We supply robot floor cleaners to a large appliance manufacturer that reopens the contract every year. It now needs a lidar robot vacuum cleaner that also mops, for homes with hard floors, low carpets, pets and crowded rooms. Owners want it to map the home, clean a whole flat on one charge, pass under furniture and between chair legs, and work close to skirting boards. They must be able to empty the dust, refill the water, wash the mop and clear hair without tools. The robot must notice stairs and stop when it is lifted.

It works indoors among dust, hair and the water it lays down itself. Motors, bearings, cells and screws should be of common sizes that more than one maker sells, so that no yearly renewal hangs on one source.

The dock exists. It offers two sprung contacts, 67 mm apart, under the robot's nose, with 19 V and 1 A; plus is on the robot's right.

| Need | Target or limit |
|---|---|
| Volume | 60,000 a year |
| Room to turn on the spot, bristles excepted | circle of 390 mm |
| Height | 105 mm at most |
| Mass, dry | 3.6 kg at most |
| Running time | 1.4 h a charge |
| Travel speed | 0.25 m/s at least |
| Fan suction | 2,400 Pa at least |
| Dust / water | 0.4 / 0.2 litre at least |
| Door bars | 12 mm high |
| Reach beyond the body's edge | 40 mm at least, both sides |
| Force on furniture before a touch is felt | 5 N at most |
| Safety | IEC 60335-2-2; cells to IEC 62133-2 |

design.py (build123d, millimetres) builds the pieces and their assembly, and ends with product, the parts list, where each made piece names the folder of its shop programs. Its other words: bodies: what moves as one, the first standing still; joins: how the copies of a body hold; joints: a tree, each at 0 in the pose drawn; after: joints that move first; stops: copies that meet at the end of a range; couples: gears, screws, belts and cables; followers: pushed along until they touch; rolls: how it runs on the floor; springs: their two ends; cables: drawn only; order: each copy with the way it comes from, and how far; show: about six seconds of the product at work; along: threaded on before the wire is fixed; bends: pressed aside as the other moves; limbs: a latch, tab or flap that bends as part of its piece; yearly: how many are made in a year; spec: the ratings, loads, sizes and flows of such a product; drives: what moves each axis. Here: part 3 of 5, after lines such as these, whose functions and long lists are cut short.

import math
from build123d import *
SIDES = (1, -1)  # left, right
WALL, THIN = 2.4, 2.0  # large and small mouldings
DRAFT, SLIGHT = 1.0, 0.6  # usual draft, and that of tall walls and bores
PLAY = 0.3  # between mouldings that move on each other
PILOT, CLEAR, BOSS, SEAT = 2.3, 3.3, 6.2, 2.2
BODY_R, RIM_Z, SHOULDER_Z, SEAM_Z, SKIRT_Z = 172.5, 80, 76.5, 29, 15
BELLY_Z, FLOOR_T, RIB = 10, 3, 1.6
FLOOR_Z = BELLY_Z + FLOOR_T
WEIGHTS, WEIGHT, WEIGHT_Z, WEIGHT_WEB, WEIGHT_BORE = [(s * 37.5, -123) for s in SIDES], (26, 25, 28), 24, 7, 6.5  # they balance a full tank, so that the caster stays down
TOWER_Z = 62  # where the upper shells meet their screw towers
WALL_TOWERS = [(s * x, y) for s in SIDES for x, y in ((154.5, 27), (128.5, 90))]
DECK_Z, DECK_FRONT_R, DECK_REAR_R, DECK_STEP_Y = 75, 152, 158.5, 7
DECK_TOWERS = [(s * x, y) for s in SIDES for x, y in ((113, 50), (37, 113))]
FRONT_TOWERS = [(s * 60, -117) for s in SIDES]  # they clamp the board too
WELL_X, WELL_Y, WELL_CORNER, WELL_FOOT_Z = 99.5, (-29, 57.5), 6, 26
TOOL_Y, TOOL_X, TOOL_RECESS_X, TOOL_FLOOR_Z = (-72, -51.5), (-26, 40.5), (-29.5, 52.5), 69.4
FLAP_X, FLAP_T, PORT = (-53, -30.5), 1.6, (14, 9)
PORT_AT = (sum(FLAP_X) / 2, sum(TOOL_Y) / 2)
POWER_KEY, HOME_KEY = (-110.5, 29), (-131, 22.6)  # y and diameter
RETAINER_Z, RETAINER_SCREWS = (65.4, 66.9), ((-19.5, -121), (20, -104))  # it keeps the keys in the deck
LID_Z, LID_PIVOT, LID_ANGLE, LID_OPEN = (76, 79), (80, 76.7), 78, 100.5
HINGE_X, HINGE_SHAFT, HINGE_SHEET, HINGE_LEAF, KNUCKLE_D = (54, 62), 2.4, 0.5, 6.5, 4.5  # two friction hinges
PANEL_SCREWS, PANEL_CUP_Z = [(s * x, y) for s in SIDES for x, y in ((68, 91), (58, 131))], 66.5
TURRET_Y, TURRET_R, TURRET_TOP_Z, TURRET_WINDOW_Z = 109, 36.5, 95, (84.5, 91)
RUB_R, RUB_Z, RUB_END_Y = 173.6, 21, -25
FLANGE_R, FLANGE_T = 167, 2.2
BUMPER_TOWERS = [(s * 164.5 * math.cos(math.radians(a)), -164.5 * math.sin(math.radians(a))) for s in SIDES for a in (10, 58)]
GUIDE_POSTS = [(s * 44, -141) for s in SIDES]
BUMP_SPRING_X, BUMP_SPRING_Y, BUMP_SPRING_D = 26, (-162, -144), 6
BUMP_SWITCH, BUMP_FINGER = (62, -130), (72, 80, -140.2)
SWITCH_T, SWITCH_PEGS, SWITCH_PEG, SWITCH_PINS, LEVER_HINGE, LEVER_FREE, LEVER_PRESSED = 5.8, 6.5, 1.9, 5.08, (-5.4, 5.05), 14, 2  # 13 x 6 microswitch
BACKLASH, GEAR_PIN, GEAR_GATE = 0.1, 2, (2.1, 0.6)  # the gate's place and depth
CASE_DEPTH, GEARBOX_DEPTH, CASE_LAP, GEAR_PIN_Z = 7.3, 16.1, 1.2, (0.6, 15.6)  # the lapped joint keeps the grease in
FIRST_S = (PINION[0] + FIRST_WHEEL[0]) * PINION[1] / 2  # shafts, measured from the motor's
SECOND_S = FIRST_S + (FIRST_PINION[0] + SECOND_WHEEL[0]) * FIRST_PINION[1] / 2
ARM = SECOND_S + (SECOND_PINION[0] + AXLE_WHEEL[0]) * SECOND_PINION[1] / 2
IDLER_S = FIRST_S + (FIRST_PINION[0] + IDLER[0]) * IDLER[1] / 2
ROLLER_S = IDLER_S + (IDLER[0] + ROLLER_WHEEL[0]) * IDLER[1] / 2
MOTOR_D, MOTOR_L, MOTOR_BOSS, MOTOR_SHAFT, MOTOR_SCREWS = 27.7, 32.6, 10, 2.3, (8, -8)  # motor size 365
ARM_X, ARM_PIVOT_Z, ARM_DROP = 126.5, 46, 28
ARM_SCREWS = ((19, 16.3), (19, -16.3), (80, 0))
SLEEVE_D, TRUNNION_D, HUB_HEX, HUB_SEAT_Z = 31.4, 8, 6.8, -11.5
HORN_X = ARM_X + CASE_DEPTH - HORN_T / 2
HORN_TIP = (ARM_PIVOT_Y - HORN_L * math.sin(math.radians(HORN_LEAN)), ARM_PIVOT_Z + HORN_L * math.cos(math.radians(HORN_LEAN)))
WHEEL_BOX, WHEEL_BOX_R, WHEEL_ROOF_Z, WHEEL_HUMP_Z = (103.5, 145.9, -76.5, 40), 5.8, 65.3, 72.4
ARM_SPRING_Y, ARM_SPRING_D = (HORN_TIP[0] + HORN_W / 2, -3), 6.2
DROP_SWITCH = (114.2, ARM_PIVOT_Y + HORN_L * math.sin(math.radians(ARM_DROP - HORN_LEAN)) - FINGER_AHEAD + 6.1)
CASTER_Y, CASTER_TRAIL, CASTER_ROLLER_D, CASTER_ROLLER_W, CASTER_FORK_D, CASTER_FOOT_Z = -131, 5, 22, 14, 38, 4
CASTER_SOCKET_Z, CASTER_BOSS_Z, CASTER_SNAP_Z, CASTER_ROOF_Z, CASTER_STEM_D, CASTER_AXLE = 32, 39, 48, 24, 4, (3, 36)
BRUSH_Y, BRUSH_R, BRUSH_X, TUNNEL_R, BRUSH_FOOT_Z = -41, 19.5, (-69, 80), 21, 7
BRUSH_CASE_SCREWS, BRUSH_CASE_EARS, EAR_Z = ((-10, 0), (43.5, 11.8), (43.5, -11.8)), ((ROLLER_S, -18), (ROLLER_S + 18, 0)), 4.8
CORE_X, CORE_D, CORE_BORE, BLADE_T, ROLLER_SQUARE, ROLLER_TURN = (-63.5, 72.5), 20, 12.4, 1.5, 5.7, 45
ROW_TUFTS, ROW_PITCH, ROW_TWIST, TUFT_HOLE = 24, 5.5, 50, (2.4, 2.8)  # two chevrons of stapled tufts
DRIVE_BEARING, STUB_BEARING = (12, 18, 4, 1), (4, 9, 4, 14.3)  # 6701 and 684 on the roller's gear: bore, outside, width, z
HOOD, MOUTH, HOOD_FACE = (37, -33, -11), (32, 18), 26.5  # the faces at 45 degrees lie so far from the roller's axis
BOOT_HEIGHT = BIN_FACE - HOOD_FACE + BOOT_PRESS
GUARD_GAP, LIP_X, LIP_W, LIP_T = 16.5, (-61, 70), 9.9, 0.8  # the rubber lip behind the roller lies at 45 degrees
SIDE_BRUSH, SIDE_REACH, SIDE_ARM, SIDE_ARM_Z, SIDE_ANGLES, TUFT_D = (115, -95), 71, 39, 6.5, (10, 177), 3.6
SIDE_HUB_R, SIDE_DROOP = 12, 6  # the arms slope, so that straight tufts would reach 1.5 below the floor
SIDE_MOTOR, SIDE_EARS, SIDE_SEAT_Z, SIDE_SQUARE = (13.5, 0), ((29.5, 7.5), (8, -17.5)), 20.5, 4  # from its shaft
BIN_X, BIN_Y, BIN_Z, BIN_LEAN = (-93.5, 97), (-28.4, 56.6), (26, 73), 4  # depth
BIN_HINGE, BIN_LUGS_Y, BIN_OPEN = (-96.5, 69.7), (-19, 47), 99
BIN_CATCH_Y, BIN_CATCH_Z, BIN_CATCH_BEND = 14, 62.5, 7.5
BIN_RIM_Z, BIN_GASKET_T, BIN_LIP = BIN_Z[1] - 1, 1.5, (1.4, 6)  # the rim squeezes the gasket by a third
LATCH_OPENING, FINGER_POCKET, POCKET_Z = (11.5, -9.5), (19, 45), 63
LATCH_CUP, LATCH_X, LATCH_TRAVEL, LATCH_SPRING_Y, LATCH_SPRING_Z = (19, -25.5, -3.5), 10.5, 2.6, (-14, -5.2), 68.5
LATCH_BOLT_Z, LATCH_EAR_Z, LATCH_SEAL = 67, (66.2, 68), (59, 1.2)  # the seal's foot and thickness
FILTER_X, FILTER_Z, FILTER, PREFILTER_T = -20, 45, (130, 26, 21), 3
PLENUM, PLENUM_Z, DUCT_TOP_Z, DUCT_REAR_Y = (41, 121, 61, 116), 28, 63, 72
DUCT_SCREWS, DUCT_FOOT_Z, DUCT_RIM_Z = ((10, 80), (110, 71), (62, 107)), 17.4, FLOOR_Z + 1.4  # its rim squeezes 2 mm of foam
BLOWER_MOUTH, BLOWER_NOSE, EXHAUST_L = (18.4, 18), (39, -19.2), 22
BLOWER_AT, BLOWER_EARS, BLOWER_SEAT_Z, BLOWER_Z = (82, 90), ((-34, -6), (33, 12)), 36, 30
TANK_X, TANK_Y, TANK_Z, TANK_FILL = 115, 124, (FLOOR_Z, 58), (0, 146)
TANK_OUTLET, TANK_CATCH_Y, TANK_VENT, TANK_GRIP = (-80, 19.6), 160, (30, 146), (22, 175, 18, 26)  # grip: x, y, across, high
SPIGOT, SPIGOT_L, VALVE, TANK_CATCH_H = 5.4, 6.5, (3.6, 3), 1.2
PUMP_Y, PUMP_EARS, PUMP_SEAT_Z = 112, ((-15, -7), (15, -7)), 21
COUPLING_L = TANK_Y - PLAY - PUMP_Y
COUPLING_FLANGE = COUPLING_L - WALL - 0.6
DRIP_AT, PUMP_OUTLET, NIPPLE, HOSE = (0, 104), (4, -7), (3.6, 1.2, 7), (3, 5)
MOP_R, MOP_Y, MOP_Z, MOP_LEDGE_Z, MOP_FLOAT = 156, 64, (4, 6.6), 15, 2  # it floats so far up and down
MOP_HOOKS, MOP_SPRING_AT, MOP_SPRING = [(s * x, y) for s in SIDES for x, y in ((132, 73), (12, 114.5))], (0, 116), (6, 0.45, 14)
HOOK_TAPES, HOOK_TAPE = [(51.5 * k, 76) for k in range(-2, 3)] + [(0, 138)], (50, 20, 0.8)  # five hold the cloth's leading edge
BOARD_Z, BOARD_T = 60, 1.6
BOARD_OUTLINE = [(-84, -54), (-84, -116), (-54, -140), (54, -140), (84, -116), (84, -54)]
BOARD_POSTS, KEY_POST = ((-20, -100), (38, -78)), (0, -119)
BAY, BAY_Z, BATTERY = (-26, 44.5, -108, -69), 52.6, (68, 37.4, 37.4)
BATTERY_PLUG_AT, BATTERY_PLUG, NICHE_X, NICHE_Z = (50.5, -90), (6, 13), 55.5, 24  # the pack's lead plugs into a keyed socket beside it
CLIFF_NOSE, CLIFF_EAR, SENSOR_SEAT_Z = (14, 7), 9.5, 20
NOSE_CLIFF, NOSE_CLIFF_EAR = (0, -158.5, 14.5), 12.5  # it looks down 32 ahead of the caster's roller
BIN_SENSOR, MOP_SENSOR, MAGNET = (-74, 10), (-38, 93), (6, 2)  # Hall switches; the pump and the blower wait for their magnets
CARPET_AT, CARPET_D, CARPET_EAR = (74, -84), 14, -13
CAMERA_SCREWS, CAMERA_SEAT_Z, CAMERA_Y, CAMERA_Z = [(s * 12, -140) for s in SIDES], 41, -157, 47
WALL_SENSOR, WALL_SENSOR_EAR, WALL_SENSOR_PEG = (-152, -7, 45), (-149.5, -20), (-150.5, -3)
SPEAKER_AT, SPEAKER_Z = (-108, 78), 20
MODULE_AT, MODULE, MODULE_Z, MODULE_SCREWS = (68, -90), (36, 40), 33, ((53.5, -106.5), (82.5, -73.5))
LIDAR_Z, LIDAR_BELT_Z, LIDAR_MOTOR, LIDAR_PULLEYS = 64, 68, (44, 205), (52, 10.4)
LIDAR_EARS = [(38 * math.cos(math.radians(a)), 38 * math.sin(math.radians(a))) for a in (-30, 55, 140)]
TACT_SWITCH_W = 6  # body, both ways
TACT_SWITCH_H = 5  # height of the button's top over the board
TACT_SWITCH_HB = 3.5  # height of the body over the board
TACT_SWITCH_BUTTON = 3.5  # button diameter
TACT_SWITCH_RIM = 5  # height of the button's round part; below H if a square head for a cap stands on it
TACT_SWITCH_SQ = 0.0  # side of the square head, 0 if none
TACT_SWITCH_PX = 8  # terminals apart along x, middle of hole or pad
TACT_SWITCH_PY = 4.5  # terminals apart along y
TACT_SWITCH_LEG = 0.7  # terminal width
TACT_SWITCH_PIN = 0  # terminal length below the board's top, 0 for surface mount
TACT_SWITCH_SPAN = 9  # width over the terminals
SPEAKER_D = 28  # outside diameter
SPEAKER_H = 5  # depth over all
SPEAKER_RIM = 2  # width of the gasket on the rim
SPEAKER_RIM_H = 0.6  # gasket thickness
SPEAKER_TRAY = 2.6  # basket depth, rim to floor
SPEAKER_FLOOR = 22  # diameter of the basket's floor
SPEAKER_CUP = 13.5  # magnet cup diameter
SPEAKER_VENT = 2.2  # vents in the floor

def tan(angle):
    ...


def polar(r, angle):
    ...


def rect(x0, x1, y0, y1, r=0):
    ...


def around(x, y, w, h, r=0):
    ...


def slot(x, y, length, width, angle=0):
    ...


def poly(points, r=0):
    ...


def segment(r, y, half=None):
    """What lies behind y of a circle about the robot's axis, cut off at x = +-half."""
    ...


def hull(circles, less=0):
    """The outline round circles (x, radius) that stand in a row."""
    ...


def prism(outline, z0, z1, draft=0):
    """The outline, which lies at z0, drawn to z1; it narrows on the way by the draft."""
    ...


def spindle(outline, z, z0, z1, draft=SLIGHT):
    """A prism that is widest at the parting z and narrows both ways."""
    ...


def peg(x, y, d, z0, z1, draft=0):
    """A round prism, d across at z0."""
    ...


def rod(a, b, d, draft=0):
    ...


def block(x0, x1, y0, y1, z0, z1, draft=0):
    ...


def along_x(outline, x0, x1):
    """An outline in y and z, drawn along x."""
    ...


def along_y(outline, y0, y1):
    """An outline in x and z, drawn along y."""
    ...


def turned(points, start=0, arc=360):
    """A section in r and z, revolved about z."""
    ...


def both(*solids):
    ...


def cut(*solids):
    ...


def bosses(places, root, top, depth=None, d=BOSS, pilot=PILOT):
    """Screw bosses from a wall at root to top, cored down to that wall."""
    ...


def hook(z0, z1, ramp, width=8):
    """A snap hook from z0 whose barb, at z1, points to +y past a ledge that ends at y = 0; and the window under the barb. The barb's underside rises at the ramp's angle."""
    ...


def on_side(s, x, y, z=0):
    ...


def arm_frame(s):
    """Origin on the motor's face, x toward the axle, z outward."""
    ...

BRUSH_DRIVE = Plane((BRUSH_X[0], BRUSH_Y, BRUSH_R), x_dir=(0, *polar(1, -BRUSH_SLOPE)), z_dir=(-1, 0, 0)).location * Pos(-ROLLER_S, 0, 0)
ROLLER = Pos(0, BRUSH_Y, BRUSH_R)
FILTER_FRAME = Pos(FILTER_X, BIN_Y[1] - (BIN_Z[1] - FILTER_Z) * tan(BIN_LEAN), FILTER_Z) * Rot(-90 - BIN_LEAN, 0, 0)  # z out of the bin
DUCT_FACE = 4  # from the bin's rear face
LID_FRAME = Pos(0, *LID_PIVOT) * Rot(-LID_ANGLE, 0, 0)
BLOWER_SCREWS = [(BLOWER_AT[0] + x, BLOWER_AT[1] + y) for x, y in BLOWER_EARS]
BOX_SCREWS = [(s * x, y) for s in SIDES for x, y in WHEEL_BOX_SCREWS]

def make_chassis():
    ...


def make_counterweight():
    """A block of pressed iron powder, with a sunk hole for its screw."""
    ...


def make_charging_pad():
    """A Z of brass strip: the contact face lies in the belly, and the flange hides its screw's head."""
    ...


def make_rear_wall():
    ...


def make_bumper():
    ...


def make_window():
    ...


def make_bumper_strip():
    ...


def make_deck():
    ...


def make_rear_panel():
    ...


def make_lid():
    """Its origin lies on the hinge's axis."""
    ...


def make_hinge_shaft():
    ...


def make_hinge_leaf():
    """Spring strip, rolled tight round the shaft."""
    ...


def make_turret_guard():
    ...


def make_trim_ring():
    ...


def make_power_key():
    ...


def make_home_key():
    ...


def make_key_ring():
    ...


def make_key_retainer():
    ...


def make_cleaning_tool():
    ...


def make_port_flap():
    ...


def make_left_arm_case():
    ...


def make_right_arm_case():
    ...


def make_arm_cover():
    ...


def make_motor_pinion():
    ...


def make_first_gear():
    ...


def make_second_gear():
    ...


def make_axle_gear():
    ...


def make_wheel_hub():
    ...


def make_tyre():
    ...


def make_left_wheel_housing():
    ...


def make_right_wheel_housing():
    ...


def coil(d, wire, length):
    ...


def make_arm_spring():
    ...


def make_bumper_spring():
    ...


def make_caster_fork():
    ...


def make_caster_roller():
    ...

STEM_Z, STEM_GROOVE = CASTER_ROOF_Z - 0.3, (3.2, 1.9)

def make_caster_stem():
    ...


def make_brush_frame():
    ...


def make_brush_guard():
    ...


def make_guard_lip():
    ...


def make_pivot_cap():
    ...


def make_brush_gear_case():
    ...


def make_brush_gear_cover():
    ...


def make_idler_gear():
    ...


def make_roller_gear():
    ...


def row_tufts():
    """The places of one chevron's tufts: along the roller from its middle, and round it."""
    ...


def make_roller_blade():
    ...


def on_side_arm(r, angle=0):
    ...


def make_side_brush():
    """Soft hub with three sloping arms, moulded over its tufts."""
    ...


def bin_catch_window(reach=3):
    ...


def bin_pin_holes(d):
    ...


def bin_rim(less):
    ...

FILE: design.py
def make_bin_cover():
    (x, z), under, (half, front) = BIN_HINGE, BIN_Z[1], FINGER_POCKET
    rear = BIN_Y[1] - THIN - 1
    with BuildPart() as cover:
        extrude(rect(PLAY - WELL_X, WELL_X - PLAY, WELL_Y[0] + PLAY, WELL_Y[1] - PLAY, WELL_CORNER - PLAY).moved(Pos(0, 0, under)), DECK_Z - under)
        # a lip inside the rim keeps the cover flat on its gasket
        lip = prism(bin_rim(THIN + 0.6), under, under - BIN_LIP[1], 3) - prism(bin_rim(THIN + 0.6 + BIN_LIP[0] + 0.4), under, under - BIN_LIP[1], -DRAFT)
        add(lip - prism(around(0, BIN_Y[0], 2 * LATCH_CUP[0] + 0.4, 20), under, POCKET_Z))
        add(prism(rect(-half - 1.8, half + 1.8, front - 1.8, rear, 3), under, POCKET_Z, DRAFT))
        cut(prism(rect(-half, half, front, rear - 1.4, 2.5), DECK_Z, POCKET_Z + 1.8, DRAFT))
        cut(prism(rect(-half, half, front, WELL_Y[1] + 4, 2.5), under + 1.1, DECK_Z, -60))  # the finger's edge is eased; the strip below it keeps the bin shut
        opening = rect(-LATCH_OPENING[0], LATCH_OPENING[0], WELL_Y[0] - 4, LATCH_OPENING[1], 3)
        cut(prism(opening, under, DECK_Z), prism(opening, DECK_Z - 1, DECK_Z, -45))
        add(both(block(LATCH_OPENING[0] + 0.1, LATCH_OPENING[0] + 2, LATCH_CUP[1] + 1.9, LATCH_OPENING[1] - 3, under, LATCH_EAR_Z[1] + 0.2, DRAFT)))  # they keep the latch's ears down
        add(both(block(LATCH_CUP[0] + 0.1, LATCH_CUP[0] + 1.2, LATCH_CUP[1] + 2, LATCH_CUP[2] - 2, under, under - 1)))  # they locate the latch's cup
        # the square heel of each lug meets the bin's wall when the cover is open
        heel = poly([(x - 2.6, under), (x - 2.6, z - 2.6), (x + 1, z - 2.6), (x + 2.6, z - 1), (x + 2.6, under)])
        add([along_y(heel, y - way * 0.15, y - way * 3.8) for y, way in zip(BIN_LUGS_Y, (-1, 1))])
        cut(*bin_pin_holes(GEAR_PIN + 0.2))
        # the catch is a loop outside the bin's wall
        inside, foot = BIN_X[1], BIN_CATCH_Z - 3.5
        loop = prism(rect(inside, inside + 1.5, BIN_CATCH_Y - 7, BIN_CATCH_Y + 7), under, foot, SLIGHT)
        add(loop - bin_catch_window() - along_y(poly([(inside, foot + 2.6), (inside, foot), (inside + 1.05, foot)]), 0, 2 * BIN_CATCH_Y))
    return cover.part


def make_latch_cup():
    half, y0, y1 = LATCH_CUP
    with BuildPart() as cup:
        add(prism(rect(-half, half, y0, y1, 2), BIN_Z[1], POCKET_Z - 1.8, SLIGHT))
        add(block(2 - half, half - 2, y0 + 0.2, y0 + 1.8, POCKET_Z - 1.8, LATCH_SEAL[0], SLIGHT))  # backs the seal
        cut(prism(rect(1.6 - half, half - 1.6, y0 + 1.6, y1 - 1.6, 0.8), BIN_Z[1], POCKET_Z, SLIGHT))
        cut(prism(around(0, y0, 2 * LATCH_X + 0.4, 6), POCKET_Z, BIN_Z[1] + 1, -SLIGHT))
        add(both(block(LATCH_X + 0.2, LATCH_X + 1.6, y0 + 1, y1 - 1, POCKET_Z, POCKET_Z + 3)))
    return cup.part


def make_bin_latch():
    """A slider: the bolt in front, a plate for the thumb, and a tail under the cover that keeps it down."""
    tip, plate, z, top = WELL_Y[0] - 1.6, LATCH_SPRING_Y[0], POCKET_Z, BIN_Z[1] - 0.2
    tail, ears = LATCH_CUP[2] - 1.7 - LATCH_TRAVEL, (LATCH_CUP[1] + 1.7, LATCH_CUP[1] + 4)
    section = poly([(tip, LATCH_BOLT_Z), (tip, LATCH_BOLT_Z - 0.6), (tip + 1.9, z), (tail, z), (tail, z + 1.8), (plate, z + 1.8), (plate, top - 1.4), (tail, top - 1.4), (tail, top),
                    (plate - THIN, top), (plate - THIN, z + 1.8), (ears[1], z + 1.8), (ears[1], z + 5.2), (ears[0], z + 5.2), (ears[0], z + 2.4), (tip + 3.6, z + 2.4), (tip + 3, LATCH_BOLT_Z)])
    with BuildPart() as latch:
        add([half.moved(Plane.YZ.location) for half in spindle(section, 0, -LATCH_X, LATCH_X)])
        add(both(block(LATCH_X - 0.5, LATCH_X + 2.5, ears[0] + 0.15, ears[1] - 0.15, *LATCH_EAR_Z)))
        add(rod((0, plate - 1, LATCH_SPRING_Z), (0, plate + 2.5, LATCH_SPRING_Z), 3))
    return latch.part


def make_inlet_flap():
    with BuildPart() as flap:
        extrude(around(0, 0, 2 * MOUTH[0] + 6, MOUTH[1] + 6, 3), 0.5)
    return flap.part


def make_filter_frame():
    w, h, depth = FILTER
    with BuildPart() as frame:
        add([prism(around(0, 0, w + 6, h + 6, 4), 0, 1.2), prism(around(0, 0, w + 0.4, h + 0.4, 2.2), 0, -THIN), prism(around(0, 0, w + 0.4, h + 0.4, 2.2), -THIN, -depth, DRAFT)])
        cut(prism(around(0, 0, w - 3, h - 3), 0, -depth, -SLIGHT))
        cut(*[prism(around(k * (w - 4) / 3, 0, (w - 4) / 3 - 2, h - 6, 1), 0, 1.2) for k in (-1, 0, 1)])
    return frame.part


def make_prefilter():
    """Open-cell foam on the dirty side; it is pulled out and rinsed."""
    with BuildPart() as pad:
        extrude(around(0, 0, FILTER[0] - 2, FILTER[1] - 2, 0.5), PREFILTER_T)
    return pad.part


def make_filter_seal():
    with BuildPart() as seal:
        with BuildSketch():
            add(around(0, 0, FILTER[0] + 8, FILTER[1] + 8, 4))
            add(around(0, 0, FILTER[0] - 4, FILTER[1] - 4, 2), mode=Mode.SUBTRACT)
        extrude(amount=4)
    return seal.part


def make_inlet_boot():
    """A thin, flared lip of 40 Shore A that folds outward as the brush rises."""
    w, h = 2 * MOUTH[0] + 1, MOUTH[1] + 1
    with BuildPart() as boot:
        add(prism(around(0, 0, w + 4, h + 4, 5), 0, BOOT_HEIGHT, -20))
        cut(prism(around(0, 0, w + 2.2, h + 2.2, 4.1), 0, BOOT_HEIGHT, -20) & block(-w, w, -h, h, 1, BOOT_HEIGHT), prism(around(0, 0, w, h, 3), 0, 1))
    return boot.part


# Air path, water and mop
def duct_outlines(less, front):
    """The chamber behind the filter, the plenum under the blower, and the funnel between them."""
    x0, x1, y0, y1 = PLENUM
    half = FILTER[0] / 2 + 6 - less
    funnel = poly([(-50, y0 + less), (x0 + 30, y0 + less), (x0 + 30, y1 - 14 - less), (x0, y1 - 14 - less), (-50, DUCT_REAR_Y - 1 - less)])
    return rect(FILTER_X - half, FILTER_X + half, front, DUCT_REAR_Y - less, 3.5 - less), rect(x0 + less, x1 - less, y0 + less, y1 - less, 14 - less), funnel


def duct_room(less=0):
    chamber, *low = duct_outlines(less, 50)
    front = Solid.make_box(300, 200, 50).moved(FILTER_FRAME * Pos(-150, -100, DUCT_FACE + less - 50))
    return [prism(chamber, DUCT_RIM_Z, DUCT_TOP_Z - less, DRAFT) - front, *[prism(outline, DUCT_RIM_Z, PLENUM_Z - less, DRAFT) for outline in low]]


def duct_window(reach=BIN_Y[1] - 1):
    return along_y(around(FILTER_X, FILTER_Z - 0.3, FILTER[0] - 4, FILTER[1] - 4, 2), reach, BIN_Y[1] + DUCT_FACE + THIN)


def make_duct():
    with BuildPart() as duct:
        add(duct_room())
        cut(*duct_room(THIN))
        cut(duct_window(), peg(*BLOWER_AT, 28, PLENUM_Z - THIN, PLENUM_Z))
        bosses(DUCT_SCREWS, PLENUM_Z - THIN, DUCT_FOOT_Z)
        bosses(BLOWER_SCREWS, PLENUM_Z, BLOWER_SEAT_Z, 9)
    return duct.part


def make_duct_seal():
    front = BIN_Y[1] + DUCT_FACE - (BIN_Z[1] - DUCT_RIM_Z) * tan(BIN_LEAN)
    with BuildPart() as seal:
        with BuildSketch():
            add(duct_outlines(-1.2, front - 1.2))
            add(duct_outlines(THIN + 1, front + THIN + 1), mode=Mode.SUBTRACT)
        extrude(amount=2)
    return seal.part


def make_exhaust_duct():
    """Glued on the blower's mouth; it widens toward the vents. z runs with the air."""
    w, h = BLOWER_MOUTH
    with BuildPart() as duct:
        add([prism(around(0, 0, w + 3.2, h + 3.2, 1.6), 0, -5, DRAFT), prism(around(0, 0, w + 3.2, h + 3.2, 1.6), 0, EXHAUST_L, -7)])
        cut(prism(around(0, 0, w + 0.1, h + 0.1), 0, -5, -SLIGHT), prism(around(0, 0, w - 1.6, h - 1.6, 0.6), 0, EXHAUST_L, -9))
    return duct.part


def make_blower_seal():
    with BuildPart() as seal:
        with BuildSketch():
            Circle(21)
            Circle(14, mode=Mode.SUBTRACT)
        extrude(amount=3)
    return seal.part


def tank_outline(less=0):
    return segment(BODY_R - 0.2 - less, TANK_Y + less, TANK_X - 1.5 * less)


def tank_outlet():
    x, z = TANK_OUTLET
    tip = TANK_Y - SPIGOT_L
    return [rod((x, tip, z), (x, TANK_Y + 3, z), 2), rod((x, tip, z), (x, tip + VALVE[1], z), VALVE[0] - 0.3)]


def make_tank():
    (z0, z1), (x, z) = TANK_Z, TANK_OUTLET
    with BuildPart() as tank:
        add(prism(tank_outline(), z1 - THIN, z0, SLIGHT))
        cut(prism(tank_outline(WALL), z1 - THIN, z0 + WALL, SLIGHT))
        add(block(-9, 9, TANK_CATCH_Y - 2, TANK_CATCH_Y + 6.5, z0 + WALL, z0 + WALL + 0.8, 20))
        cut(block(-7, 7, TANK_CATCH_Y - 0.1, TANK_CATCH_Y + 4.5, z0, z0 + TANK_CATCH_H + 0.2))
        nose = TANK_Y - SPIGOT_L + 1
        add([rod((x, nose, z), (x, TANK_Y + 1.5, z), SPIGOT, -DRAFT), rod((x, nose, z), (x, nose - 1, z), SPIGOT, 20)])
        cut(*tank_outlet())
        gx, gy, d, high = TANK_GRIP
        add(both(peg(gx, gy, d + 2 * WALL, z0, z0 + high + WALL, DRAFT) & prism(tank_outline(), z1 - THIN, z0, SLIGHT)))
        cut(*both(peg(gx, gy, d, z0, z0 + high, DRAFT)))
    return tank.part


def make_tank_coupling():
    """A soft socket on the pump's inlet: its flange lies behind the bay's wall, and its cone finds the tank's spigot."""
    bore, flange, mouth_z = SPIGOT / 2 - 0.2, COUPLING_FLANGE, COUPLING_L
    with BuildPart() as coupling:
        with BuildSketch(Plane.XZ):
            add(poly([(bore, 0), (4, 0), (4, flange - 2), (6, flange - 2), (6, flange), (4.3, flange), (4.3, mouth_z), (3.7, mouth_z), (bore, mouth_z - 2)]))
        revolve(axis=Axis.Z)
    return coupling.part


def make_tank_lid():
    z1 = TANK_Z[1]
    with BuildPart() as lid:
        add([prism(tank_outline(), z1 - THIN, z1), prism(tank_outline(WALL + 0.15), z1 - THIN, z1 - 2 * THIN)])
        cut(prism(tank_outline(WALL + 1.5), z1 - THIN, z1 - 2 * THIN))
        add(peg(*TANK_FILL, 27, z1 - THIN, z1 - 2 * THIN - 0.2))
        cut(peg(*TANK_FILL, 23, z1, z1 - THIN), peg(*TANK_FILL, 15, z1, z1 - 5), peg(*TANK_VENT, 9, z1, z1 - 0.4), peg(*TANK_VENT, 2, z1, z1 - THIN))
    return lid.part


def make_tank_plug():
    with BuildPart() as plug:
        with BuildSketch(Plane.XZ):
            add(poly([(0, 1.8), (10, 1.8), (10, 0), (7.8, 0), (7.8, -3.4), (7, -4.4), (5.6, -4.4), (5.7, 0), (0, 0)]))
        revolve(axis=Axis.Z)
    return plug.part


def mop_hooks():
    """They let go at a firm pull."""
    return [[s.moved(Pos(x, y) * Rot(0, 0, -math.copysign(90, x))) for s in hook(MOP_Z[1], MOP_LEDGE_Z + MOP_FLOAT - 0.1, 40)] for x, y in MOP_HOOKS]


def make_mop_carrier():
    z0, z1 = MOP_Z
    with BuildPart() as carrier:
        add([prism(segment(MOP_R, MOP_Y, MOP_R - 18), z0, z1), prism(segment(MOP_R, MOP_Y, MOP_R - 18), z1, BELLY_Z - MOP_FLOAT, DRAFT)])
        cut(prism(segment(MOP_R - 1.6, MOP_Y + 1.6, MOP_R - 19.6), z1, BELLY_Z + 1, -DRAFT))
        add(prism(slot(*DRIP_AT, 150, 9), z1, BELLY_Z - MOP_FLOAT - 0.1))  # the trough that spreads the water
        add([peg(*MOP_SPRING_AT, MOP_SPRING[0] - 2 * MOP_SPRING[1] + 0.1, z1, z1 + 3, DRAFT), peg(*MOP_SENSOR, MAGNET[0] + 2.6, z1, BELLY_Z - MOP_FLOAT - 0.1)])
        cut(peg(*MOP_SPRING_AT, 2.6, z1, z1 + 3), peg(*MOP_SENSOR, MAGNET[0] + 0.1, z1 - 0.8, BELLY_Z))
        cut(prism(slot(*DRIP_AT, 147, 6), z1, BELLY_Z), *[peg(DRIP_AT[0] + 44 * k - 66, DRIP_AT[1], 2, z0, z1) for k in range(4)])
        cut(*[prism(around(x, y, HOOK_TAPE[0] + 2, HOOK_TAPE[1] + 1, 0.5), z0, z0 + HOOK_TAPE[2]) for x, y in HOOK_TAPES])
        for arm, barb, window in mop_hooks():
            cut(window)
            add([arm, barb])
    return carrier.part


def make_mop_cloth():
    with BuildPart() as cloth:
        extrude(segment(MOP_R, MOP_Y, MOP_R - 18), MOP_Z[0])
    return cloth.part


def board_holes():
    return [(x, y, 2.5) for x, y in BOARD_POSTS] + [(x, y, 3.2) for x, y in FRONT_TOWERS]


def make_main_board():
    with BuildPart() as board:
        extrude(poly(BOARD_OUTLINE), BOARD_T)
        for x, y, d in board_holes():
            with Locations((x, y, BOARD_T)):
                Hole(d / 2)
    return board.part


# Bought parts
def screw(d, length, head, high, tip):
    with BuildPart() as part:
        with BuildSketch(Plane.XZ):
            add(poly([(0, high), (head / 3, high), (head / 2, high * 0.55), (head / 2, 0), (d / 2, 0), (d / 2, tip[1] - length), (tip[0] / 2, -length), (0, -length)]))
        revolve(axis=Axis.Z)
        cut(*[prism(around(0, 0, head / 2, head / 8), high, high / 3).rotate(Axis.Z, a) for a in (0, 90)])
    return part.part


def make_screw():
    return screw(2.9, 9.5, 5.5, 2.4, (0.6, 2.3))


def make_long_screw():
    return screw(2.9, 13, 5.5, 2.4, (0.6, 2.3))


def make_small_screw():
    return screw(2.2, 9.5, 4.2, 1.8, (0.4, 1.8))


def make_short_screw():
    return screw(2.2, 6.5, 4.2, 1.8, (0.4, 1.8))


def make_motor_screw():
    return screw(2.5, 5, 5, 2.1, (1.9, 0.3))


def make_pin(d, length):
    with BuildPart() as pin:
        add(peg(0, 0, d, 0, length))
        chamfer(pin.edges().filter_by(GeomType.CIRCLE), d / 10)
    return pin.part


def make_knurled_pin(length, knurl):
    with BuildPart() as pin:
        add(make_pin(GEAR_PIN, length))
        cut(*[block(GEAR_PIN / 2 - 0.1, GEAR_PIN, -0.06, 0.06, 0, knurl).rotate(Axis.Z, 45 * k) for k in range(8)])
    return pin.part


def make_gear_pin():
    return make_knurled_pin(GEAR_PIN_Z[1] - GEAR_PIN_Z[0], THIN - GEAR_PIN_Z[0])


def make_bin_pin():
    return make_knurled_pin(8, 3.6)


def make_ring(bore, d, high):
    return coil(d, (d - bore) / 2, high)


def make_motor(tail=False):
    with BuildPart() as motor:
        add(peg(0, 0, MOTOR_D, 0, 4 - MOTOR_L))
        fillet(motor.faces().sort_by(Axis.Z)[-1].edges(), 0.9)
        add([peg(0, 0, MOTOR_D - 1, 4 - MOTOR_L, -MOTOR_L), peg(0, 0, MOTOR_BOSS, 0, THIN)])
        add([prism(around(s * 9.5, 0, 0.5, 2.8), -MOTOR_L, -MOTOR_L - (0.6 if tail else 3)) for s in SIDES])
        cut(peg(0, 0, MOTOR_SHAFT + 0.04, THIN, -MOTOR_L), *[peg(0, y, 2.5, 0, -4) for y in MOTOR_SCREWS], *[prism(around(s * MOTOR_D / 2, 0, 3, 9), -24, -27) for s in SIDES])
    return motor.part


def make_motor_shaft(tail=False):
    with BuildPart() as shaft:
        add(peg(0, 0, MOTOR_SHAFT, 8, -MOTOR_L - 3 * tail))
        cut(*[block(MOTOR_SHAFT / 2 - 0.1, MOTOR_SHAFT, -0.06, 0.06, 3, 8).rotate(Axis.Z, 45 * k) for k in range(8)])  # knurl
        if tail:
            add(peg(0, 0, 11, -MOTOR_L - 2.9, -MOTOR_L - 5.2))  # eight-pole magnet
    return shaft.part


def make_encoder_board():
    with BuildPart() as board:
        add(peg(0, 0, 25, -MOTOR_L - 0.6, -MOTOR_L - 1.8))
        add([prism(around(*polar(8, a), 3, 3), -MOTOR_L - 1.8, -MOTOR_L - 4.6) for a in (-34, 34)] + [block(-11, -7, -5, 5, -MOTOR_L - 1.8, -MOTOR_L - 5.2)])
        cut(peg(0, 0, 5, -MOTOR_L, -MOTOR_L - 3))
    return board.part


def make_side_gearmotor(hand=1):
    x = SIDE_MOTOR[0]
    with BuildPart() as unit:
        add([prism(hull(((0, 8.5), (x, 13))), 0, 11), peg(x, 0, 24.4, 11, 33), peg(x, 0, 7, 33, 34.5), peg(0, 0, 6.6, 0, -5)])
        for ex, ey in SIDE_EARS:
            way = Vector(ex - x, hand * ey)
            add(prism(slot(ex - way.X * 0.15, hand * ey - way.Y * 0.15, 7 + way.length * 0.3, 7, math.degrees(math.atan2(way.Y, way.X))), 0, SEAT))
        add([prism(around(x, s * 8, 2.4, 0.5), 33, 35.5) for s in SIDES])
        cut(peg(0, 0, 5.1, -5, 8), *[peg(ex, hand * ey, CLEAR, 0, SEAT) for ex, ey in SIDE_EARS])
    return unit.part


def make_side_shaft():
    """Its square end is slit, with a barb on each half."""
    catch, half = 5.6 - SIDE_SEAT_Z, SIDE_SQUARE / 2
    with BuildPart() as shaft:
        add([peg(0, 0, 5, 8, BELLY_Z - 0.5 - SIDE_SEAT_Z), prism(around(0, 0, SIDE_SQUARE, SIDE_SQUARE), BELLY_Z - 0.5 - SIDE_SEAT_Z, catch)])
        add(along_y(poly([(-half - 0.45, catch), (half + 0.45, catch), (half - 0.4, catch - 1.7), (0.4 - half, catch - 1.7)]), -half, half))
        cut(prism(around(0, 0, 1.2, 6), catch - 2, catch + 3.6))
    return shaft.part


def make_tuft():
    """Straight nylon bristles, bent flat by the floor."""
    r = TUFT_D / 2
    root, knee = on_side_arm(SIDE_ARM - 9), SIDE_HUB_R + (SIDE_ARM_Z - r) / tan(SIDE_DROOP)
    with BuildPart() as tuft:
        with BuildLine(Plane.XZ) as middle:
            FilletPolyline((root.X, root.Z), (knee, r), (SIDE_REACH, r), radius=60)
        with BuildSketch(Plane(root, z_dir=on_side_arm(knee) - root)):
            Circle(r)
        sweep(path=middle.line)
    return tuft.part


def make_bristle_row():
    """A chevron of stapled nylon tufts, which spread into one row and reach 0.5 past the floor; z along the roller."""
    places, (d, depth), r = row_tufts(), TUFT_HOLE, CORE_D / 2
    end = places[-1][0]
    with BuildPart() as row:
        section = poly([polar(r + 1.5, -7.5), polar(BRUSH_R + 0.5, -6), polar(BRUSH_R + 0.5, 6), polar(r + 1.5, 7.5)]).face().rotate(Axis.Z, -ROW_TWIST / 2)
        wing = Solid.extrude_linear_with_rotation(section, (0, 0, 0), (0, 0, end + 2.5), ROW_TWIST * (end + 2.5) / end)
        add([wing, wing.mirror(Plane.XY)])
        add([rod((*polar(r - depth, angle), z), (*polar(r + 2, angle), z), d + 0.04) for z, angle in places])
    return row.part


def make_blower_housing():
    seat = BLOWER_SEAT_Z - BLOWER_Z
    with BuildPart() as housing:
        add([peg(0, 0, 57, 0, 18), block(0, 39, -28.4, -10, 0, 18), peg(0, 0, 30, 18, 27), peg(0, 0, 40, 27, 28.6), block(-6, 6, 12, 19, 28.6, 33)])
        add([prism(slot(x * 0.88, y * 0.88, 19, 10.5, math.degrees(math.atan2(y, x))), seat + 1.5, seat + 3.5) for x, y in BLOWER_EARS])
        cut(peg(0, 0, 54, 1.5, 16.5), block(0, 40, -26.9, -11.5, 1.5, 16.5), peg(0, 0, 26, 0, 2), peg(0, 0, 3.04, 16, 28), *[peg(x, y, 5.6, seat, seat + 5) for x, y in BLOWER_EARS])
    return housing.part


def make_blower_impeller():
    with BuildPart() as impeller:
        add([peg(0, 0, 45, 13.5, 15), peg(0, 0, 45, 2.5, 3.7) - peg(0, 0, 25, 2, 4), peg(0, 0, 7, 8, 14), peg(0, 0, 3, 14, 28)])
        add([prism(poly([(11, 0), (20, 9.6), (19.4, 10.4), (10.4, 0.8)]), 3.7, 13.5).rotate(Axis.Z, 40 * k) for k in range(9)])
    return impeller.part


def make_blower_damper():
    with BuildPart() as damper:
        add(turned([(2, 0), (4.4, 0), (4.4, 1.5), (2.8, 1.5), (2.8, 3.5), (4.4, 3.5), (4.4, 5), (2, 5)]))
    return damper.part


LIDAR_MOTOR_AT = polar(*LIDAR_MOTOR)


def make_lidar_base():
    x, y = LIDAR_MOTOR_AT
    with BuildPart() as base:
        add([peg(0, 0, 60, LIDAR_Z - 4.5, LIDAR_Z), peg(0, 0, 25, LIDAR_Z, LIDAR_Z + 9), prism(slot(x * 0.75, y * 0.75, 48, 26, LIDAR_MOTOR[1]), LIDAR_Z - SEAT, LIDAR_Z)])
        add([prism(slot(ex * 0.87, ey * 0.87, 18, 8, math.degrees(math.atan2(ey, ex))), LIDAR_Z - SEAT, LIDAR_Z) for ex, ey in LIDAR_EARS])
        add(block(-8, 8, -26, -20, LIDAR_Z - 9, LIDAR_Z - 4.5))  # socket
        cut(peg(x, y, 6.1, LIDAR_Z - SEAT, LIDAR_Z), *[peg(ex, ey, CLEAR, LIDAR_Z - SEAT, LIDAR_Z) for ex, ey in LIDAR_EARS])
    return base.part


def pulley_groove(d):
    return Solid.make_torus(d / 2, 1.02, Plane.XY.offset(LIDAR_BELT_Z))


def make_lidar_head():
    eye = sum(TURRET_WINDOW_Z) / 2
    with BuildPart() as head:
        add([peg(0, 0, LIDAR_PULLEYS[0] + 0.6, LIDAR_Z + 1, LIDAR_Z + 8), peg(0, 0, 61, LIDAR_Z + 8, TURRET_TOP_Z - 3.2)])
        cut(pulley_groove(LIDAR_PULLEYS[0]), peg(0, 0, 25.1, LIDAR_Z, LIDAR_Z + 9), rod((12, -24, eye), (12, -34, eye), 5.5), rod((-11, -24, eye), (-11, -34, eye), 6.5))  # laser and lens
    return head.part


def make_lidar_motor():
    top = LIDAR_Z - SEAT
    with BuildPart() as motor:
        add([peg(0, 0, 24.4, top, top - 12.3), peg(0, 0, 6, top, top + 1.2)])
        cut(peg(0, 0, 2.04, top - 3, top + 2))
    return motor.part


def make_lidar_pulley():
    with BuildPart() as pulley:
        add([peg(0, 0, 2, LIDAR_Z - 5, LIDAR_BELT_Z), peg(0, 0, LIDAR_PULLEYS[1] + 0.6, LIDAR_BELT_Z - 2.2, LIDAR_BELT_Z + 2.2)])
        cut(pulley_groove(LIDAR_PULLEYS[1]))
    return pulley.part


def make_lidar_belt():
    with BuildPart() as belt:
        middle = hull(((0, LIDAR_PULLEYS[0] / 2), (LIDAR_MOTOR[0], LIDAR_PULLEYS[1] / 2))).wire()
        with BuildSketch(Plane(middle @ 0, z_dir=middle % 0)):
            Circle(1)
        sweep(path=middle)
    return belt.part


def make_switch():
    with BuildPart() as case:
        add(block(-6.4, 6.4, -1.5, 5, -SWITCH_T / 2, SWITCH_T / 2))
        add([block(x - 0.25, x + 0.25, -5, -1.5, -0.6, 0.6) for x in (-SWITCH_PINS, 0, SWITCH_PINS)])
        cut(*[peg(s * SWITCH_PEGS / 2, 0, 2, -3, 3) for s in SIDES])
    return case.part


def make_switch_lever():
    with BuildPart() as lever:
        add(block(0, 20, 0, 0.3, -1.6, 1.6))
    return lever.part


def make_tact_switch_body():
    side, pin = TACT_SWITCH_W / 2, TACT_SWITCH_PX / 2
    leg = [(side - 0.3, 1), (side - 0.3, 1.3), (side + 0.7, 1.3), (side + 0.7, 0.3), (TACT_SWITCH_SPAN / 2, 0.3), (TACT_SWITCH_SPAN / 2, 0), (side + 0.4, 0), (side + 0.4, 1)]
    if TACT_SWITCH_PIN:  # kinked, so that it holds in the board until it is soldered
        leg = [(side - 0.3, 1), (side - 0.3, 1.3), (pin + 0.15, 1.3), (pin + 0.15, 0), (TACT_SWITCH_SPAN / 2, -1), (pin + 0.15, -2), (pin + 0.1, -TACT_SWITCH_PIN),
               (pin - 0.1, -TACT_SWITCH_PIN), (pin - 0.15, -2), (TACT_SWITCH_SPAN / 2 - 0.3, -1), (pin - 0.15, 0), (pin - 0.15, 1)]
    with BuildPart() as body:
        with Locations((0, 0, (TACT_SWITCH_HB - 0.4) / 2)):
            Box(TACT_SWITCH_W, TACT_SWITCH_W, TACT_SWITCH_HB - 0.4)
        with Locations((0, 0, TACT_SWITCH_HB - 0.2)):
            Box(TACT_SWITCH_W - 0.3, TACT_SWITCH_W - 0.3, 0.4)  # the steel cover
        with Locations(*[(s * 0.38 * TACT_SWITCH_W, t * 0.38 * TACT_SWITCH_W, TACT_SWITCH_HB + 0.1) for s in (-1, 1) for t in (-1, 1)]):
            Cylinder(0.07 * TACT_SWITCH_W, 0.2)  # the pegs that rivet it on
        with Locations((0, 0, TACT_SWITCH_HB)):
            Cylinder(TACT_SWITCH_BUTTON / 2 + 0.1, 2.6, mode=Mode.SUBTRACT)
        for y in (-TACT_SWITCH_PY / 2, TACT_SWITCH_PY / 2):
            with BuildSketch(Plane.XZ.offset(y)):
                with BuildLine():
                    Polyline(*leg, close=True)
                make_face()
                mirror(about=Plane.YZ)
            extrude(amount=TACT_SWITCH_LEG / 2, both=True)
    return body.part


def make_tact_switch_button():
    with BuildPart() as button:
        with Locations((0, 0, TACT_SWITCH_HB - 0.8)):
            Cylinder(TACT_SWITCH_BUTTON / 2, TACT_SWITCH_RIM - TACT_SWITCH_HB + 0.8, align=(Align.CENTER, Align.CENTER, Align.MIN))
        chamfer(button.faces().sort_by(Axis.Z)[-1].edges(), 0.15)
        if TACT_SWITCH_SQ:
            with Locations((0, 0, (TACT_SWITCH_RIM + TACT_SWITCH_H) / 2)):
                Box(TACT_SWITCH_SQ, TACT_SWITCH_SQ, TACT_SWITCH_H - TACT_SWITCH_RIM)  # a cap presses onto it
    return button.part


def sensor_ear(y):
    return prism(slot(0, y / 2, abs(y) + 6.6, 6.6, 90), SENSOR_SEAT_Z - BELLY_Z, SENSOR_SEAT_Z - BELLY_Z + SEAT)

def make_cliff_sensor(ear=CLIFF_EAR, turn=0):
    w, h = CLIFF_NOSE
    with BuildPart() as sensor:
        add([prism(around(0, 0, w, h, 1), 0.3, FLOOR_T), prism(around(0, 0, w + 2, h + 2, 1), FLOOR_T, 14), sensor_ear(ear).rotate(Axis.Z, turn)])
        cut(*[peg(s * 3.5, 0, 4.4, 0, 2) for s in SIDES], peg(0, ear, CLEAR, 0, 14).rotate(Axis.Z, turn))
    return sensor.part


def make_nose_cliff_sensor():
    return make_cliff_sensor(NOSE_CLIFF_EAR, -90)


def make_hall_switch():
    with BuildPart() as sensor:
        add([prism(around(0, 0, 8, 8, 1), FLOOR_T, 14), sensor_ear(CLIFF_EAR)])
        cut(peg(0, CLIFF_EAR, CLEAR, 0, 14))
    return sensor.part


def make_magnet():
    with BuildPart() as magnet:
        add(peg(0, 0, MAGNET[0], 0, MAGNET[1]))
        chamfer(magnet.edges().filter_by(GeomType.CIRCLE), 0.15)
    return magnet.part


def make_carpet_sensor():
    with BuildPart() as sensor:
        add([peg(0, 0, CARPET_D, 0.3, FLOOR_T), peg(0, 0, CARPET_D + 2, FLOOR_T, 14), sensor_ear(CARPET_EAR)])
        cut(peg(0, CARPET_EAR, CLEAR, 0, 14))
    return sensor.part


def make_camera():
    z, y = CAMERA_Z, CAMERA_Y
    with BuildPart() as camera:
        add([block(-34, 34, y, y + 9, CAMERA_SEAT_Z, z + 7), prism(rect(-17, 17, y + 4, CAMERA_SCREWS[0][1] + 3.5, 2), CAMERA_SEAT_Z, CAMERA_SEAT_Z + SEAT)])
        add([rod((s * x, y, z), (s * x, y - out, z), d) for s in SIDES for x, d, out in ((12, 9, 4), (28, 5, 2.5))])  # lenses and dock receivers
        cut(*[peg(x, y, CLEAR, CAMERA_SEAT_Z, z) for x, y in CAMERA_SCREWS])
    return camera.part


def make_wall_sensor():
    x, y, z = WALL_SENSOR
    with BuildPart() as sensor:
        add([block(x - 6, x + 5, y - 7.5, y + 7.5, z - 4.5, z + 4.5), prism(slot(WALL_SENSOR_EAR[0], WALL_SENSOR_EAR[1] + 3, 12.4, 6.4, 90), z, z + SEAT)])
        add([rod((x - 6, y + s * 3.2, z), (x - 8, y + s * 3.2, z), 4.6) for s in SIDES])
        cut(peg(*WALL_SENSOR_EAR, CLEAR, z, z + SEAT), peg(*WALL_SENSOR_PEG, 2.2, z - 4.5, z - 1.5))
    return sensor.part


def make_speaker_basket():
    a, b, g = SPEAKER_D / 2 - SPEAKER_RIM - 0.8, SPEAKER_FLOOR / 2, -SPEAKER_RIM_H
    with BuildPart() as basket:
        with BuildSketch(Plane.XZ):  # 0.5 mm sheet, pressed to a tray with a flat rim
            with BuildLine():
                Polyline((0, -SPEAKER_TRAY), (b, -SPEAKER_TRAY), (a, g), (SPEAKER_D / 2, g), (SPEAKER_D / 2, g - 0.5), (a + 0.5, g - 0.5), (b + 0.4, -SPEAKER_TRAY - 0.5), (0, -SPEAKER_TRAY - 0.5), close=True)
            make_face()
        revolve(axis=Axis.Z)
        with PolarLocations((SPEAKER_CUP + SPEAKER_FLOOR) / 4, 6):
            Cylinder(SPEAKER_VENT / 2, 100, mode=Mode.SUBTRACT)
        with Locations((0, 0, -SPEAKER_H)):
            Cylinder(SPEAKER_CUP / 2, SPEAKER_H - SPEAKER_TRAY, align=(Align.CENTER, Align.CENTER, Align.MIN))  # the magnet in its cup
        fillet(basket.edges().group_by(Axis.Z)[0], 0.5)
    return basket.part


def make_speaker_cone():
    a, g, c = SPEAKER_D / 2 - SPEAKER_RIM, -SPEAKER_RIM_H, SPEAKER_CUP * 0.36
    roll, low = 0.07 * SPEAKER_D, -SPEAKER_TRAY + 0.6
    with BuildPart() as cone:
        with BuildSketch(Plane.XZ):  # rim, roll, cone and dome: one curve drawn twice, 0.25 mm apart
            with BuildLine():
                for up in (0, 0.25):
                    Line((a - 0.02, g + up), (a - 0.8, g + up))
                    ThreePointArc((a - 0.8, g + up), (a - 0.8 - roll / 2, g + up + 0.1 * roll), (a - 0.8 - roll, g + up))
                    Line((a - 0.8 - roll, g + up), (c, low + up))
                    ThreePointArc((c, low + up), (c / 2, low + up + 0.19 * c), (0, low + up + 0.25 * c))
                Line((a - 0.02, g), (a - 0.02, g + 0.25))
                Line((0, low + 0.25 * c), (0, low + 0.25 * c + 0.25))
            make_face()
        revolve(axis=Axis.Z)
    return cone.part


def make_speaker_gasket():
    with BuildPart() as gasket:
        Cylinder(SPEAKER_D / 2, SPEAKER_RIM_H, align=(Align.CENTER, Align.CENTER, Align.MAX))
        Cylinder(SPEAKER_D / 2 - SPEAKER_RIM, SPEAKER_RIM_H, align=(Align.CENTER, Align.CENTER, Align.MAX), mode=Mode.SUBTRACT)
    return gasket.part


def make_speaker_terminals():
    wide = (SPEAKER_FLOOR - SPEAKER_CUP) / 2 - 0.6
    with BuildPart() as terminals:
        with Locations((0, -(SPEAKER_FLOOR + SPEAKER_CUP) / 4, -SPEAKER_TRAY - 0.5)):
            Box(SPEAKER_CUP * 0.38, wide, 0.6, align=(Align.CENTER, Align.CENTER, Align.MAX))
        with Locations((-SPEAKER_CUP * 0.1, -(SPEAKER_FLOOR + SPEAKER_CUP) / 4, -SPEAKER_TRAY - 1.1), (SPEAKER_CUP * 0.1, -(SPEAKER_FLOOR + SPEAKER_CUP) / 4, -SPEAKER_TRAY - 1.1)):
            Cylinder(min(wide, SPEAKER_CUP * 0.2) * 0.4, 0.2, align=(Align.CENTER, Align.CENTER, Align.MAX))  # solder
    return terminals.part


def make_vision_module():
    """A computer module under a finned heat sink."""
    w, h = MODULE
    with BuildPart() as module:
        add([prism(around(0, 0, w, h, 2), 0, SEAT), block(-w / 2 + 2, w / 2 - 2, -h / 2 + 7.5, h / 2 - 7.5, SEAT, 8)])
        add([block(4.4 * k - 0.8, 4.4 * k + 0.8, -h / 2 + 7.5, h / 2 - 7.5, 8, 17) for k in range(-3, 4)])
        add([prism(around(x, -h / 2 + 2.5, 10, 5), SEAT, SEAT + 3) for x in (-3, 10)])  # sockets of the camera and the main board
        cut(*[peg(x - MODULE_AT[0], y - MODULE_AT[1], CLEAR, 0, SEAT) for x, y in MODULE_SCREWS])
    return module.part


def make_pump():
    z = TANK_OUTLET[1]
    with BuildPart() as pump:
        add([prism(rect(-10, 10, -15, 0, 2), z - 6, z + 12), rod((0, -15, z + 3), (0, -36, z + 3), 15.5), prism(slot(0, PUMP_EARS[0][1], 37, 7), PUMP_SEAT_Z, PUMP_SEAT_Z + SEAT)])
        add([rod((0, 0, z), (0, 5, z), SPIGOT), peg(*PUMP_OUTLET, NIPPLE[0], z + 12, z + 18)])  # inlet and outlet
        cut(*[peg(x, y, CLEAR, PUMP_SEAT_Z, z + 12) for x, y in PUMP_EARS], rod((0, -4, z), (0, 5, z), 2), peg(*PUMP_OUTLET, 1.6, z + 8, z + 18), peg(0, -7.5, 11, z - 2, z + 9))
    return pump.part


def make_tank_valve():
    return make_ring(1.4, *VALVE)


def make_tank_vent():
    with BuildPart() as vent:
        add(peg(0, 0, 8, 0, 0.3))
    return vent.part


def make_hook_tape():
    with BuildPart() as tape:
        extrude(around(0, 0, *HOOK_TAPE[:2]), HOOK_TAPE[2])
    return tape.part


def make_hose():
    start = Vector(TANK_OUTLET[0], PUMP_Y, TANK_OUTLET[1] + 13) + PUMP_OUTLET
    with BuildPart() as hose:
        with BuildLine() as middle:
            FilletPolyline(start, start + (0, 0, 35), (-42, 104.8, 44), (*DRIP_AT, 50), (*DRIP_AT, FLOOR_Z + 2), radius=3 * HOSE[1])
        with BuildSketch(Plane(start)):
            Circle(HOSE[1] / 2)
            Circle(HOSE[0] / 2, mode=Mode.SUBTRACT)
        sweep(path=middle.line)
    return hose.part


def make_battery():
    length, width, _ = BATTERY
    with BuildPart() as pack:
        add(along_x(rect(-width / 2, width / 2, 0, width, 9.3), -length / 2, length / 2))
    return pack.part


def make_battery_socket():
    """z from the roof of its niche; the mouth looks down."""
    w, h = BATTERY_PLUG
    with BuildPart() as socket:
        add([prism(around(0, 0, w, h), -4, 5.5), prism(around(0, 0, w + 2, h + 3, 1), 0, -1.2)])
        cut(block(-2.1, 2.1, -5.1, 5.1, -4, 2), block(-w / 2, 0, 2, 3.2, -4, -1.2))  # with a keyway
    return socket.part


def make_battery_plug():
    with BuildPart() as plug:
        add([block(-2.12, 2.12, -5.1, 5.1, -5, 2), block(-2.8, 0, 2.1, 3.1, -5, -1.4)])
    return plug.part


def make_filter_pleats():
    w, h, depth, folds = FILTER[0] - 3, FILTER[1] - 3, FILTER[2] - PREFILTER_T - 1, 44
    zigzag = [(w * k / (2 * folds) - w / 2, -(depth - 1.6) * (k % 2)) for k in range(2 * folds + 1)]
    with BuildPart() as pleats:
        add(along_y(poly(zigzag + [(x, z - 1.6) for x, z in zigzag[::-1]]), -h / 2, h / 2))
    return pleats.part


UP, ALONG_Y = Rot(180, 0, 0), Rot(-90, 0, 0)
ARMS = [arm_frame(s) for s in SIDES]
GEARBOXES = [*ARMS, BRUSH_DRIVE]
AXLES = [arm * Pos(ARM, 0) for arm in ARMS]
CORE_FRAME = ROLLER * Rot(-ROLLER_TURN, 0, 0)
IDLE_END = ROLLER * Plane((CORE_X[1], 0, 0), x_dir=(0, 1, 0), z_dir=(1, 0, 0)).location
SIDE_HUBS = [on_side(s, *SIDE_BRUSH) * Rot(0, 0, angle) for s, angle in zip(SIDES, SIDE_ANGLES)]
BUMP_SWITCHES, DROP_SWITCHES = ([on_side(1, *at) * UP, on_side(-1, *at) * Rot(0, 0, 180)] for at in ((*BUMP_SWITCH, RUB_Z), (*DROP_SWITCH, WHEEL_ROOF_Z + SWITCH_T / 2)))
KEYS_Y = POWER_KEY[0], HOME_KEY[0]
BOARD_TOP = BOARD_Z + BOARD_T
GUIDE_TOP = RUB_Z + FLANGE_T / 2 + 0.2
BAY_MIDDLE = sum(BAY[:2]) / 2, sum(BAY[2:]) / 2
CASTER, TURRET, BLOWER = Pos(0, CASTER_Y), Pos(0, TURRET_Y), Pos(*BLOWER_AT, BLOWER_Z)
SPEAKER = Pos(*SPEAKER_AT, SPEAKER_Z + SPEAKER_RIM_H + 0.5)
CASTER_AXLE_AT = (0, CASTER_Y + CASTER_TRAIL, CASTER_ROLLER_D / 2)

if __name__ == "__main__":
    screw_, long_screw, small_screw, short_screw, motor_screw = make_screw(), make_long_screw(), make_small_screw(), make_short_screw(), make_motor_screw()
    arm_cover, pinion, first_gear, second_gear, axle_gear = make_arm_cover(), make_motor_pinion(), make_first_gear(), make_second_gear(), make_axle_gear()
    hub, tyre, wheel_motor, wheel_shaft, encoder = make_wheel_hub(), make_tyre(), make_motor(True), make_motor_shaft(True), make_encoder_board()
    gear_pin, bin_pin, pad, cap, blade, bristles = make_gear_pin(), make_bin_pin(), make_charging_pad(), make_pivot_cap(), make_roller_blade(), make_bristle_row()
    side_brush, tuft, side_shaft, switch, lever, cliff = make_side_brush(), make_tuft(), make_side_shaft(), make_switch(), make_switch_lever(), make_cliff_sensor()
    assembly = Compound(children=[
        Pos() * make_chassis(),  # Chassis-1
        Pos() * make_rear_wall(),  # Rear wall-1
        Pos() * make_deck(),  # Deck-1
        Pos() * make_rear_panel(),  # Rear panel-1
        LID_FRAME * make_lid(),  # Lid-1
        *[LID_FRAME * Rot(0, 0, 90 - 90 * s) * make_hinge_shaft() for s in SIDES],  # Hinge shaft
        *[Pos(x, *LID_PIVOT) * make_hinge_leaf() for x in (0, -sum(HINGE_X))],  # Hinge leaf
        TURRET * Rot(0, 0, 45) * make_turret_guard(),  # Turret guard-1
        TURRET * make_trim_ring(),  # Trim ring-1
        Pos(0, POWER_KEY[0]) * make_power_key(),  # Power key-1
        Pos(0, HOME_KEY[0]) * make_home_key(),  # Home key-1
        Pos(0, HOME_KEY[0]) * make_key_ring(),  # Key ring-1
        Pos() * make_key_retainer(),  # Key retainer-1
        *[Pos(x, y, RETAINER_Z[0]) * UP * short_screw for x, y in RETAINER_SCREWS],  # Retainer screw
        Pos(0, sum(TOOL_Y) / 2, TOOL_FLOOR_Z) * make_cleaning_tool(),  # Cleaning tool-1
        Pos(*PORT_AT, DECK_Z - FLAP_T) * make_port_flap(),  # Port flap-1
        *[Pos(x, y, TOWER_Z - SEAT) * UP * screw_ for x, y in DECK_TOWERS],  # Deck screw
        *[Pos(x, y, BOARD_Z - SEAT) * UP * long_screw for x, y in FRONT_TOWERS],  # Front deck screw
        *[Pos(x, y, TOWER_Z - SEAT) * UP * screw_ for x, y in WALL_TOWERS],  # Rear wall screw
        *[Pos(x, y, PANEL_CUP_Z - SEAT) * UP * screw_ for x, y in PANEL_SCREWS],  # Panel screw
        Pos() * make_bumper(),  # Bumper-1
        Pos() * make_bumper_strip(),  # Bumper strip-1
        Pos() * make_window(),  # Window-1
        *[Pos(x, y, TOWER_Z - SEAT) * UP * small_screw for x, y in BUMPER_TOWERS],  # Bumper screw
        *[on_side(s, BUMP_SPRING_X, BUMP_SPRING_Y[0], RUB_Z) * ALONG_Y * make_bumper_spring() for s in SIDES],  # Bumper spring
        *[Pos(x, y, GUIDE_TOP) * make_ring(3.2, 9, 0.8) for x, y in GUIDE_POSTS],  # Guide washer
        *[Pos(x, y, GUIDE_TOP + 0.8) * screw_ for x, y in GUIDE_POSTS],  # Guide screw
        *[place * switch for place in BUMP_SWITCHES],  # Bumper switch
        *[place * Pos(*LEVER_HINGE) * Rot(0, 0, LEVER_FREE) * lever for place in BUMP_SWITCHES],  # Bumper switch lever
        ARMS[0] * make_left_arm_case(),  # Left arm case-1
        ARMS[1] * make_right_arm_case(),  # Right arm case-1
        *[arm * arm_cover for arm in ARMS],  # Arm cover
        *[arm * wheel_motor for arm in ARMS],  # Wheel motor
        *[arm * wheel_shaft for arm in ARMS],  # Wheel motor shaft
        *[arm * encoder for arm in ARMS],  # Wheel encoder
        *[box * Pos(0, y, THIN) * motor_screw for box in GEARBOXES for y in MOTOR_SCREWS],  # Motor screw
        *[box * pinion for box in GEARBOXES],  # Motor pinion
        *[box * Pos(FIRST_S, 0) * first_gear for box in GEARBOXES],  # First gear
        *[arm * Pos(SECOND_S, 0) * second_gear for arm in ARMS],  # Second gear
        *[axle * axle_gear for axle in AXLES],  # Axle gear
        *[box * Pos(x, 0, GEAR_PIN_Z[0]) * gear_pin for box, far in zip(GEARBOXES, (SECOND_S, SECOND_S, IDLER_S)) for x in (FIRST_S, far)],  # Gear pin
        *[box * Pos(x, y, CASE_DEPTH + 2.6) * small_screw for box, places in zip(GEARBOXES, (ARM_SCREWS, ARM_SCREWS, BRUSH_CASE_SCREWS)) for x, y in places],  # Gearbox screw
        *[axle * Pos(0, 0, -3) * make_ring(8, 10.6, 5) for axle in AXLES],  # Wheel bearing inner ring
        *[axle * Pos(0, 0, -3) * make_ring(10.7, 16, 5) for axle in AXLES],  # Wheel bearing outer ring
        *[axle * hub for axle in AXLES],  # Wheel hub
        *[axle * tyre for axle in AXLES],  # Tyre
        *[axle * Pos(0, 0, HUB_SEAT_Z - SEAT) * UP * screw_ for axle in AXLES],  # Hub screw
        Pos() * make_left_wheel_housing(),  # Left wheel housing-1
        Pos() * make_right_wheel_housing(),  # Right wheel housing-1
        *[Pos(x, y, ARM_PIVOT_Z + SEAT + 0.8) * screw_ for x, y in BOX_SCREWS],  # Wheel housing screw
        *[on_side(s, HORN_X, ARM_SPRING_Y[0], HORN_TIP[1]) * ALONG_Y * make_arm_spring() for s in SIDES],  # Suspension spring
        *[place * switch for place in DROP_SWITCHES],  # Drop switch
        *[place * Pos(*LEVER_HINGE) * Rot(0, 0, LEVER_FREE) * lever for place in DROP_SWITCHES],  # Drop switch lever
        CASTER * make_caster_fork(),  # Caster fork-1
        Pos(CASTER_AXLE_AT) * Rot(0, 90, 0) * make_caster_roller(),  # Caster roller-1
        Pos(CASTER_AXLE_AT) * Rot(0, 90, 0) * Pos(0, 0, -CASTER_AXLE[1] / 2) * make_pin(*CASTER_AXLE),  # Caster axle-1
        CASTER * Pos(0, 0, STEM_Z) * make_caster_stem(),  # Caster stem-1
        CASTER * Pos(0, 0, CASTER_SOCKET_Z - 0.8) * make_ring(4.3, 9, 0.8),  # Caster washer-1
        *[Pos(x, y, WEIGHT_Z) * make_counterweight() for x, y in WEIGHTS],  # Counterweight
        *[Pos(x, y, WEIGHT_Z + WEIGHT_WEB) * long_screw for x, y in WEIGHTS],  # Weight screw
        Pos() * make_brush_frame(),  # Brush frame-1
        Pos() * make_brush_guard(),  # Brush guard-1
        Pos(0, BRUSH_Y + GUARD_GAP + THIN, BRUSH_FOOT_Z) * Rot(45, 0, 0) * make_guard_lip(),  # Guard lip-1
        BRUSH_DRIVE * make_brush_gear_case(),  # Brush gear case-1
        BRUSH_DRIVE * make_brush_gear_cover(),  # Brush gear cover-1
        BRUSH_DRIVE * make_motor(),  # Brush motor-1
        BRUSH_DRIVE * make_motor_shaft(),  # Brush motor shaft-1
        BRUSH_DRIVE * Pos(IDLER_S, 0) * make_idler_gear(),  # Idler gear-1
        BRUSH_DRIVE * Pos(ROLLER_S, 0) * make_roller_gear(),  # Roller gear-1
        BRUSH_DRIVE * Pos(ROLLER_S, 0, DRIVE_BEARING[3]) * make_ring(12, 14.9, 4),  # Drive bearing inner ring-1
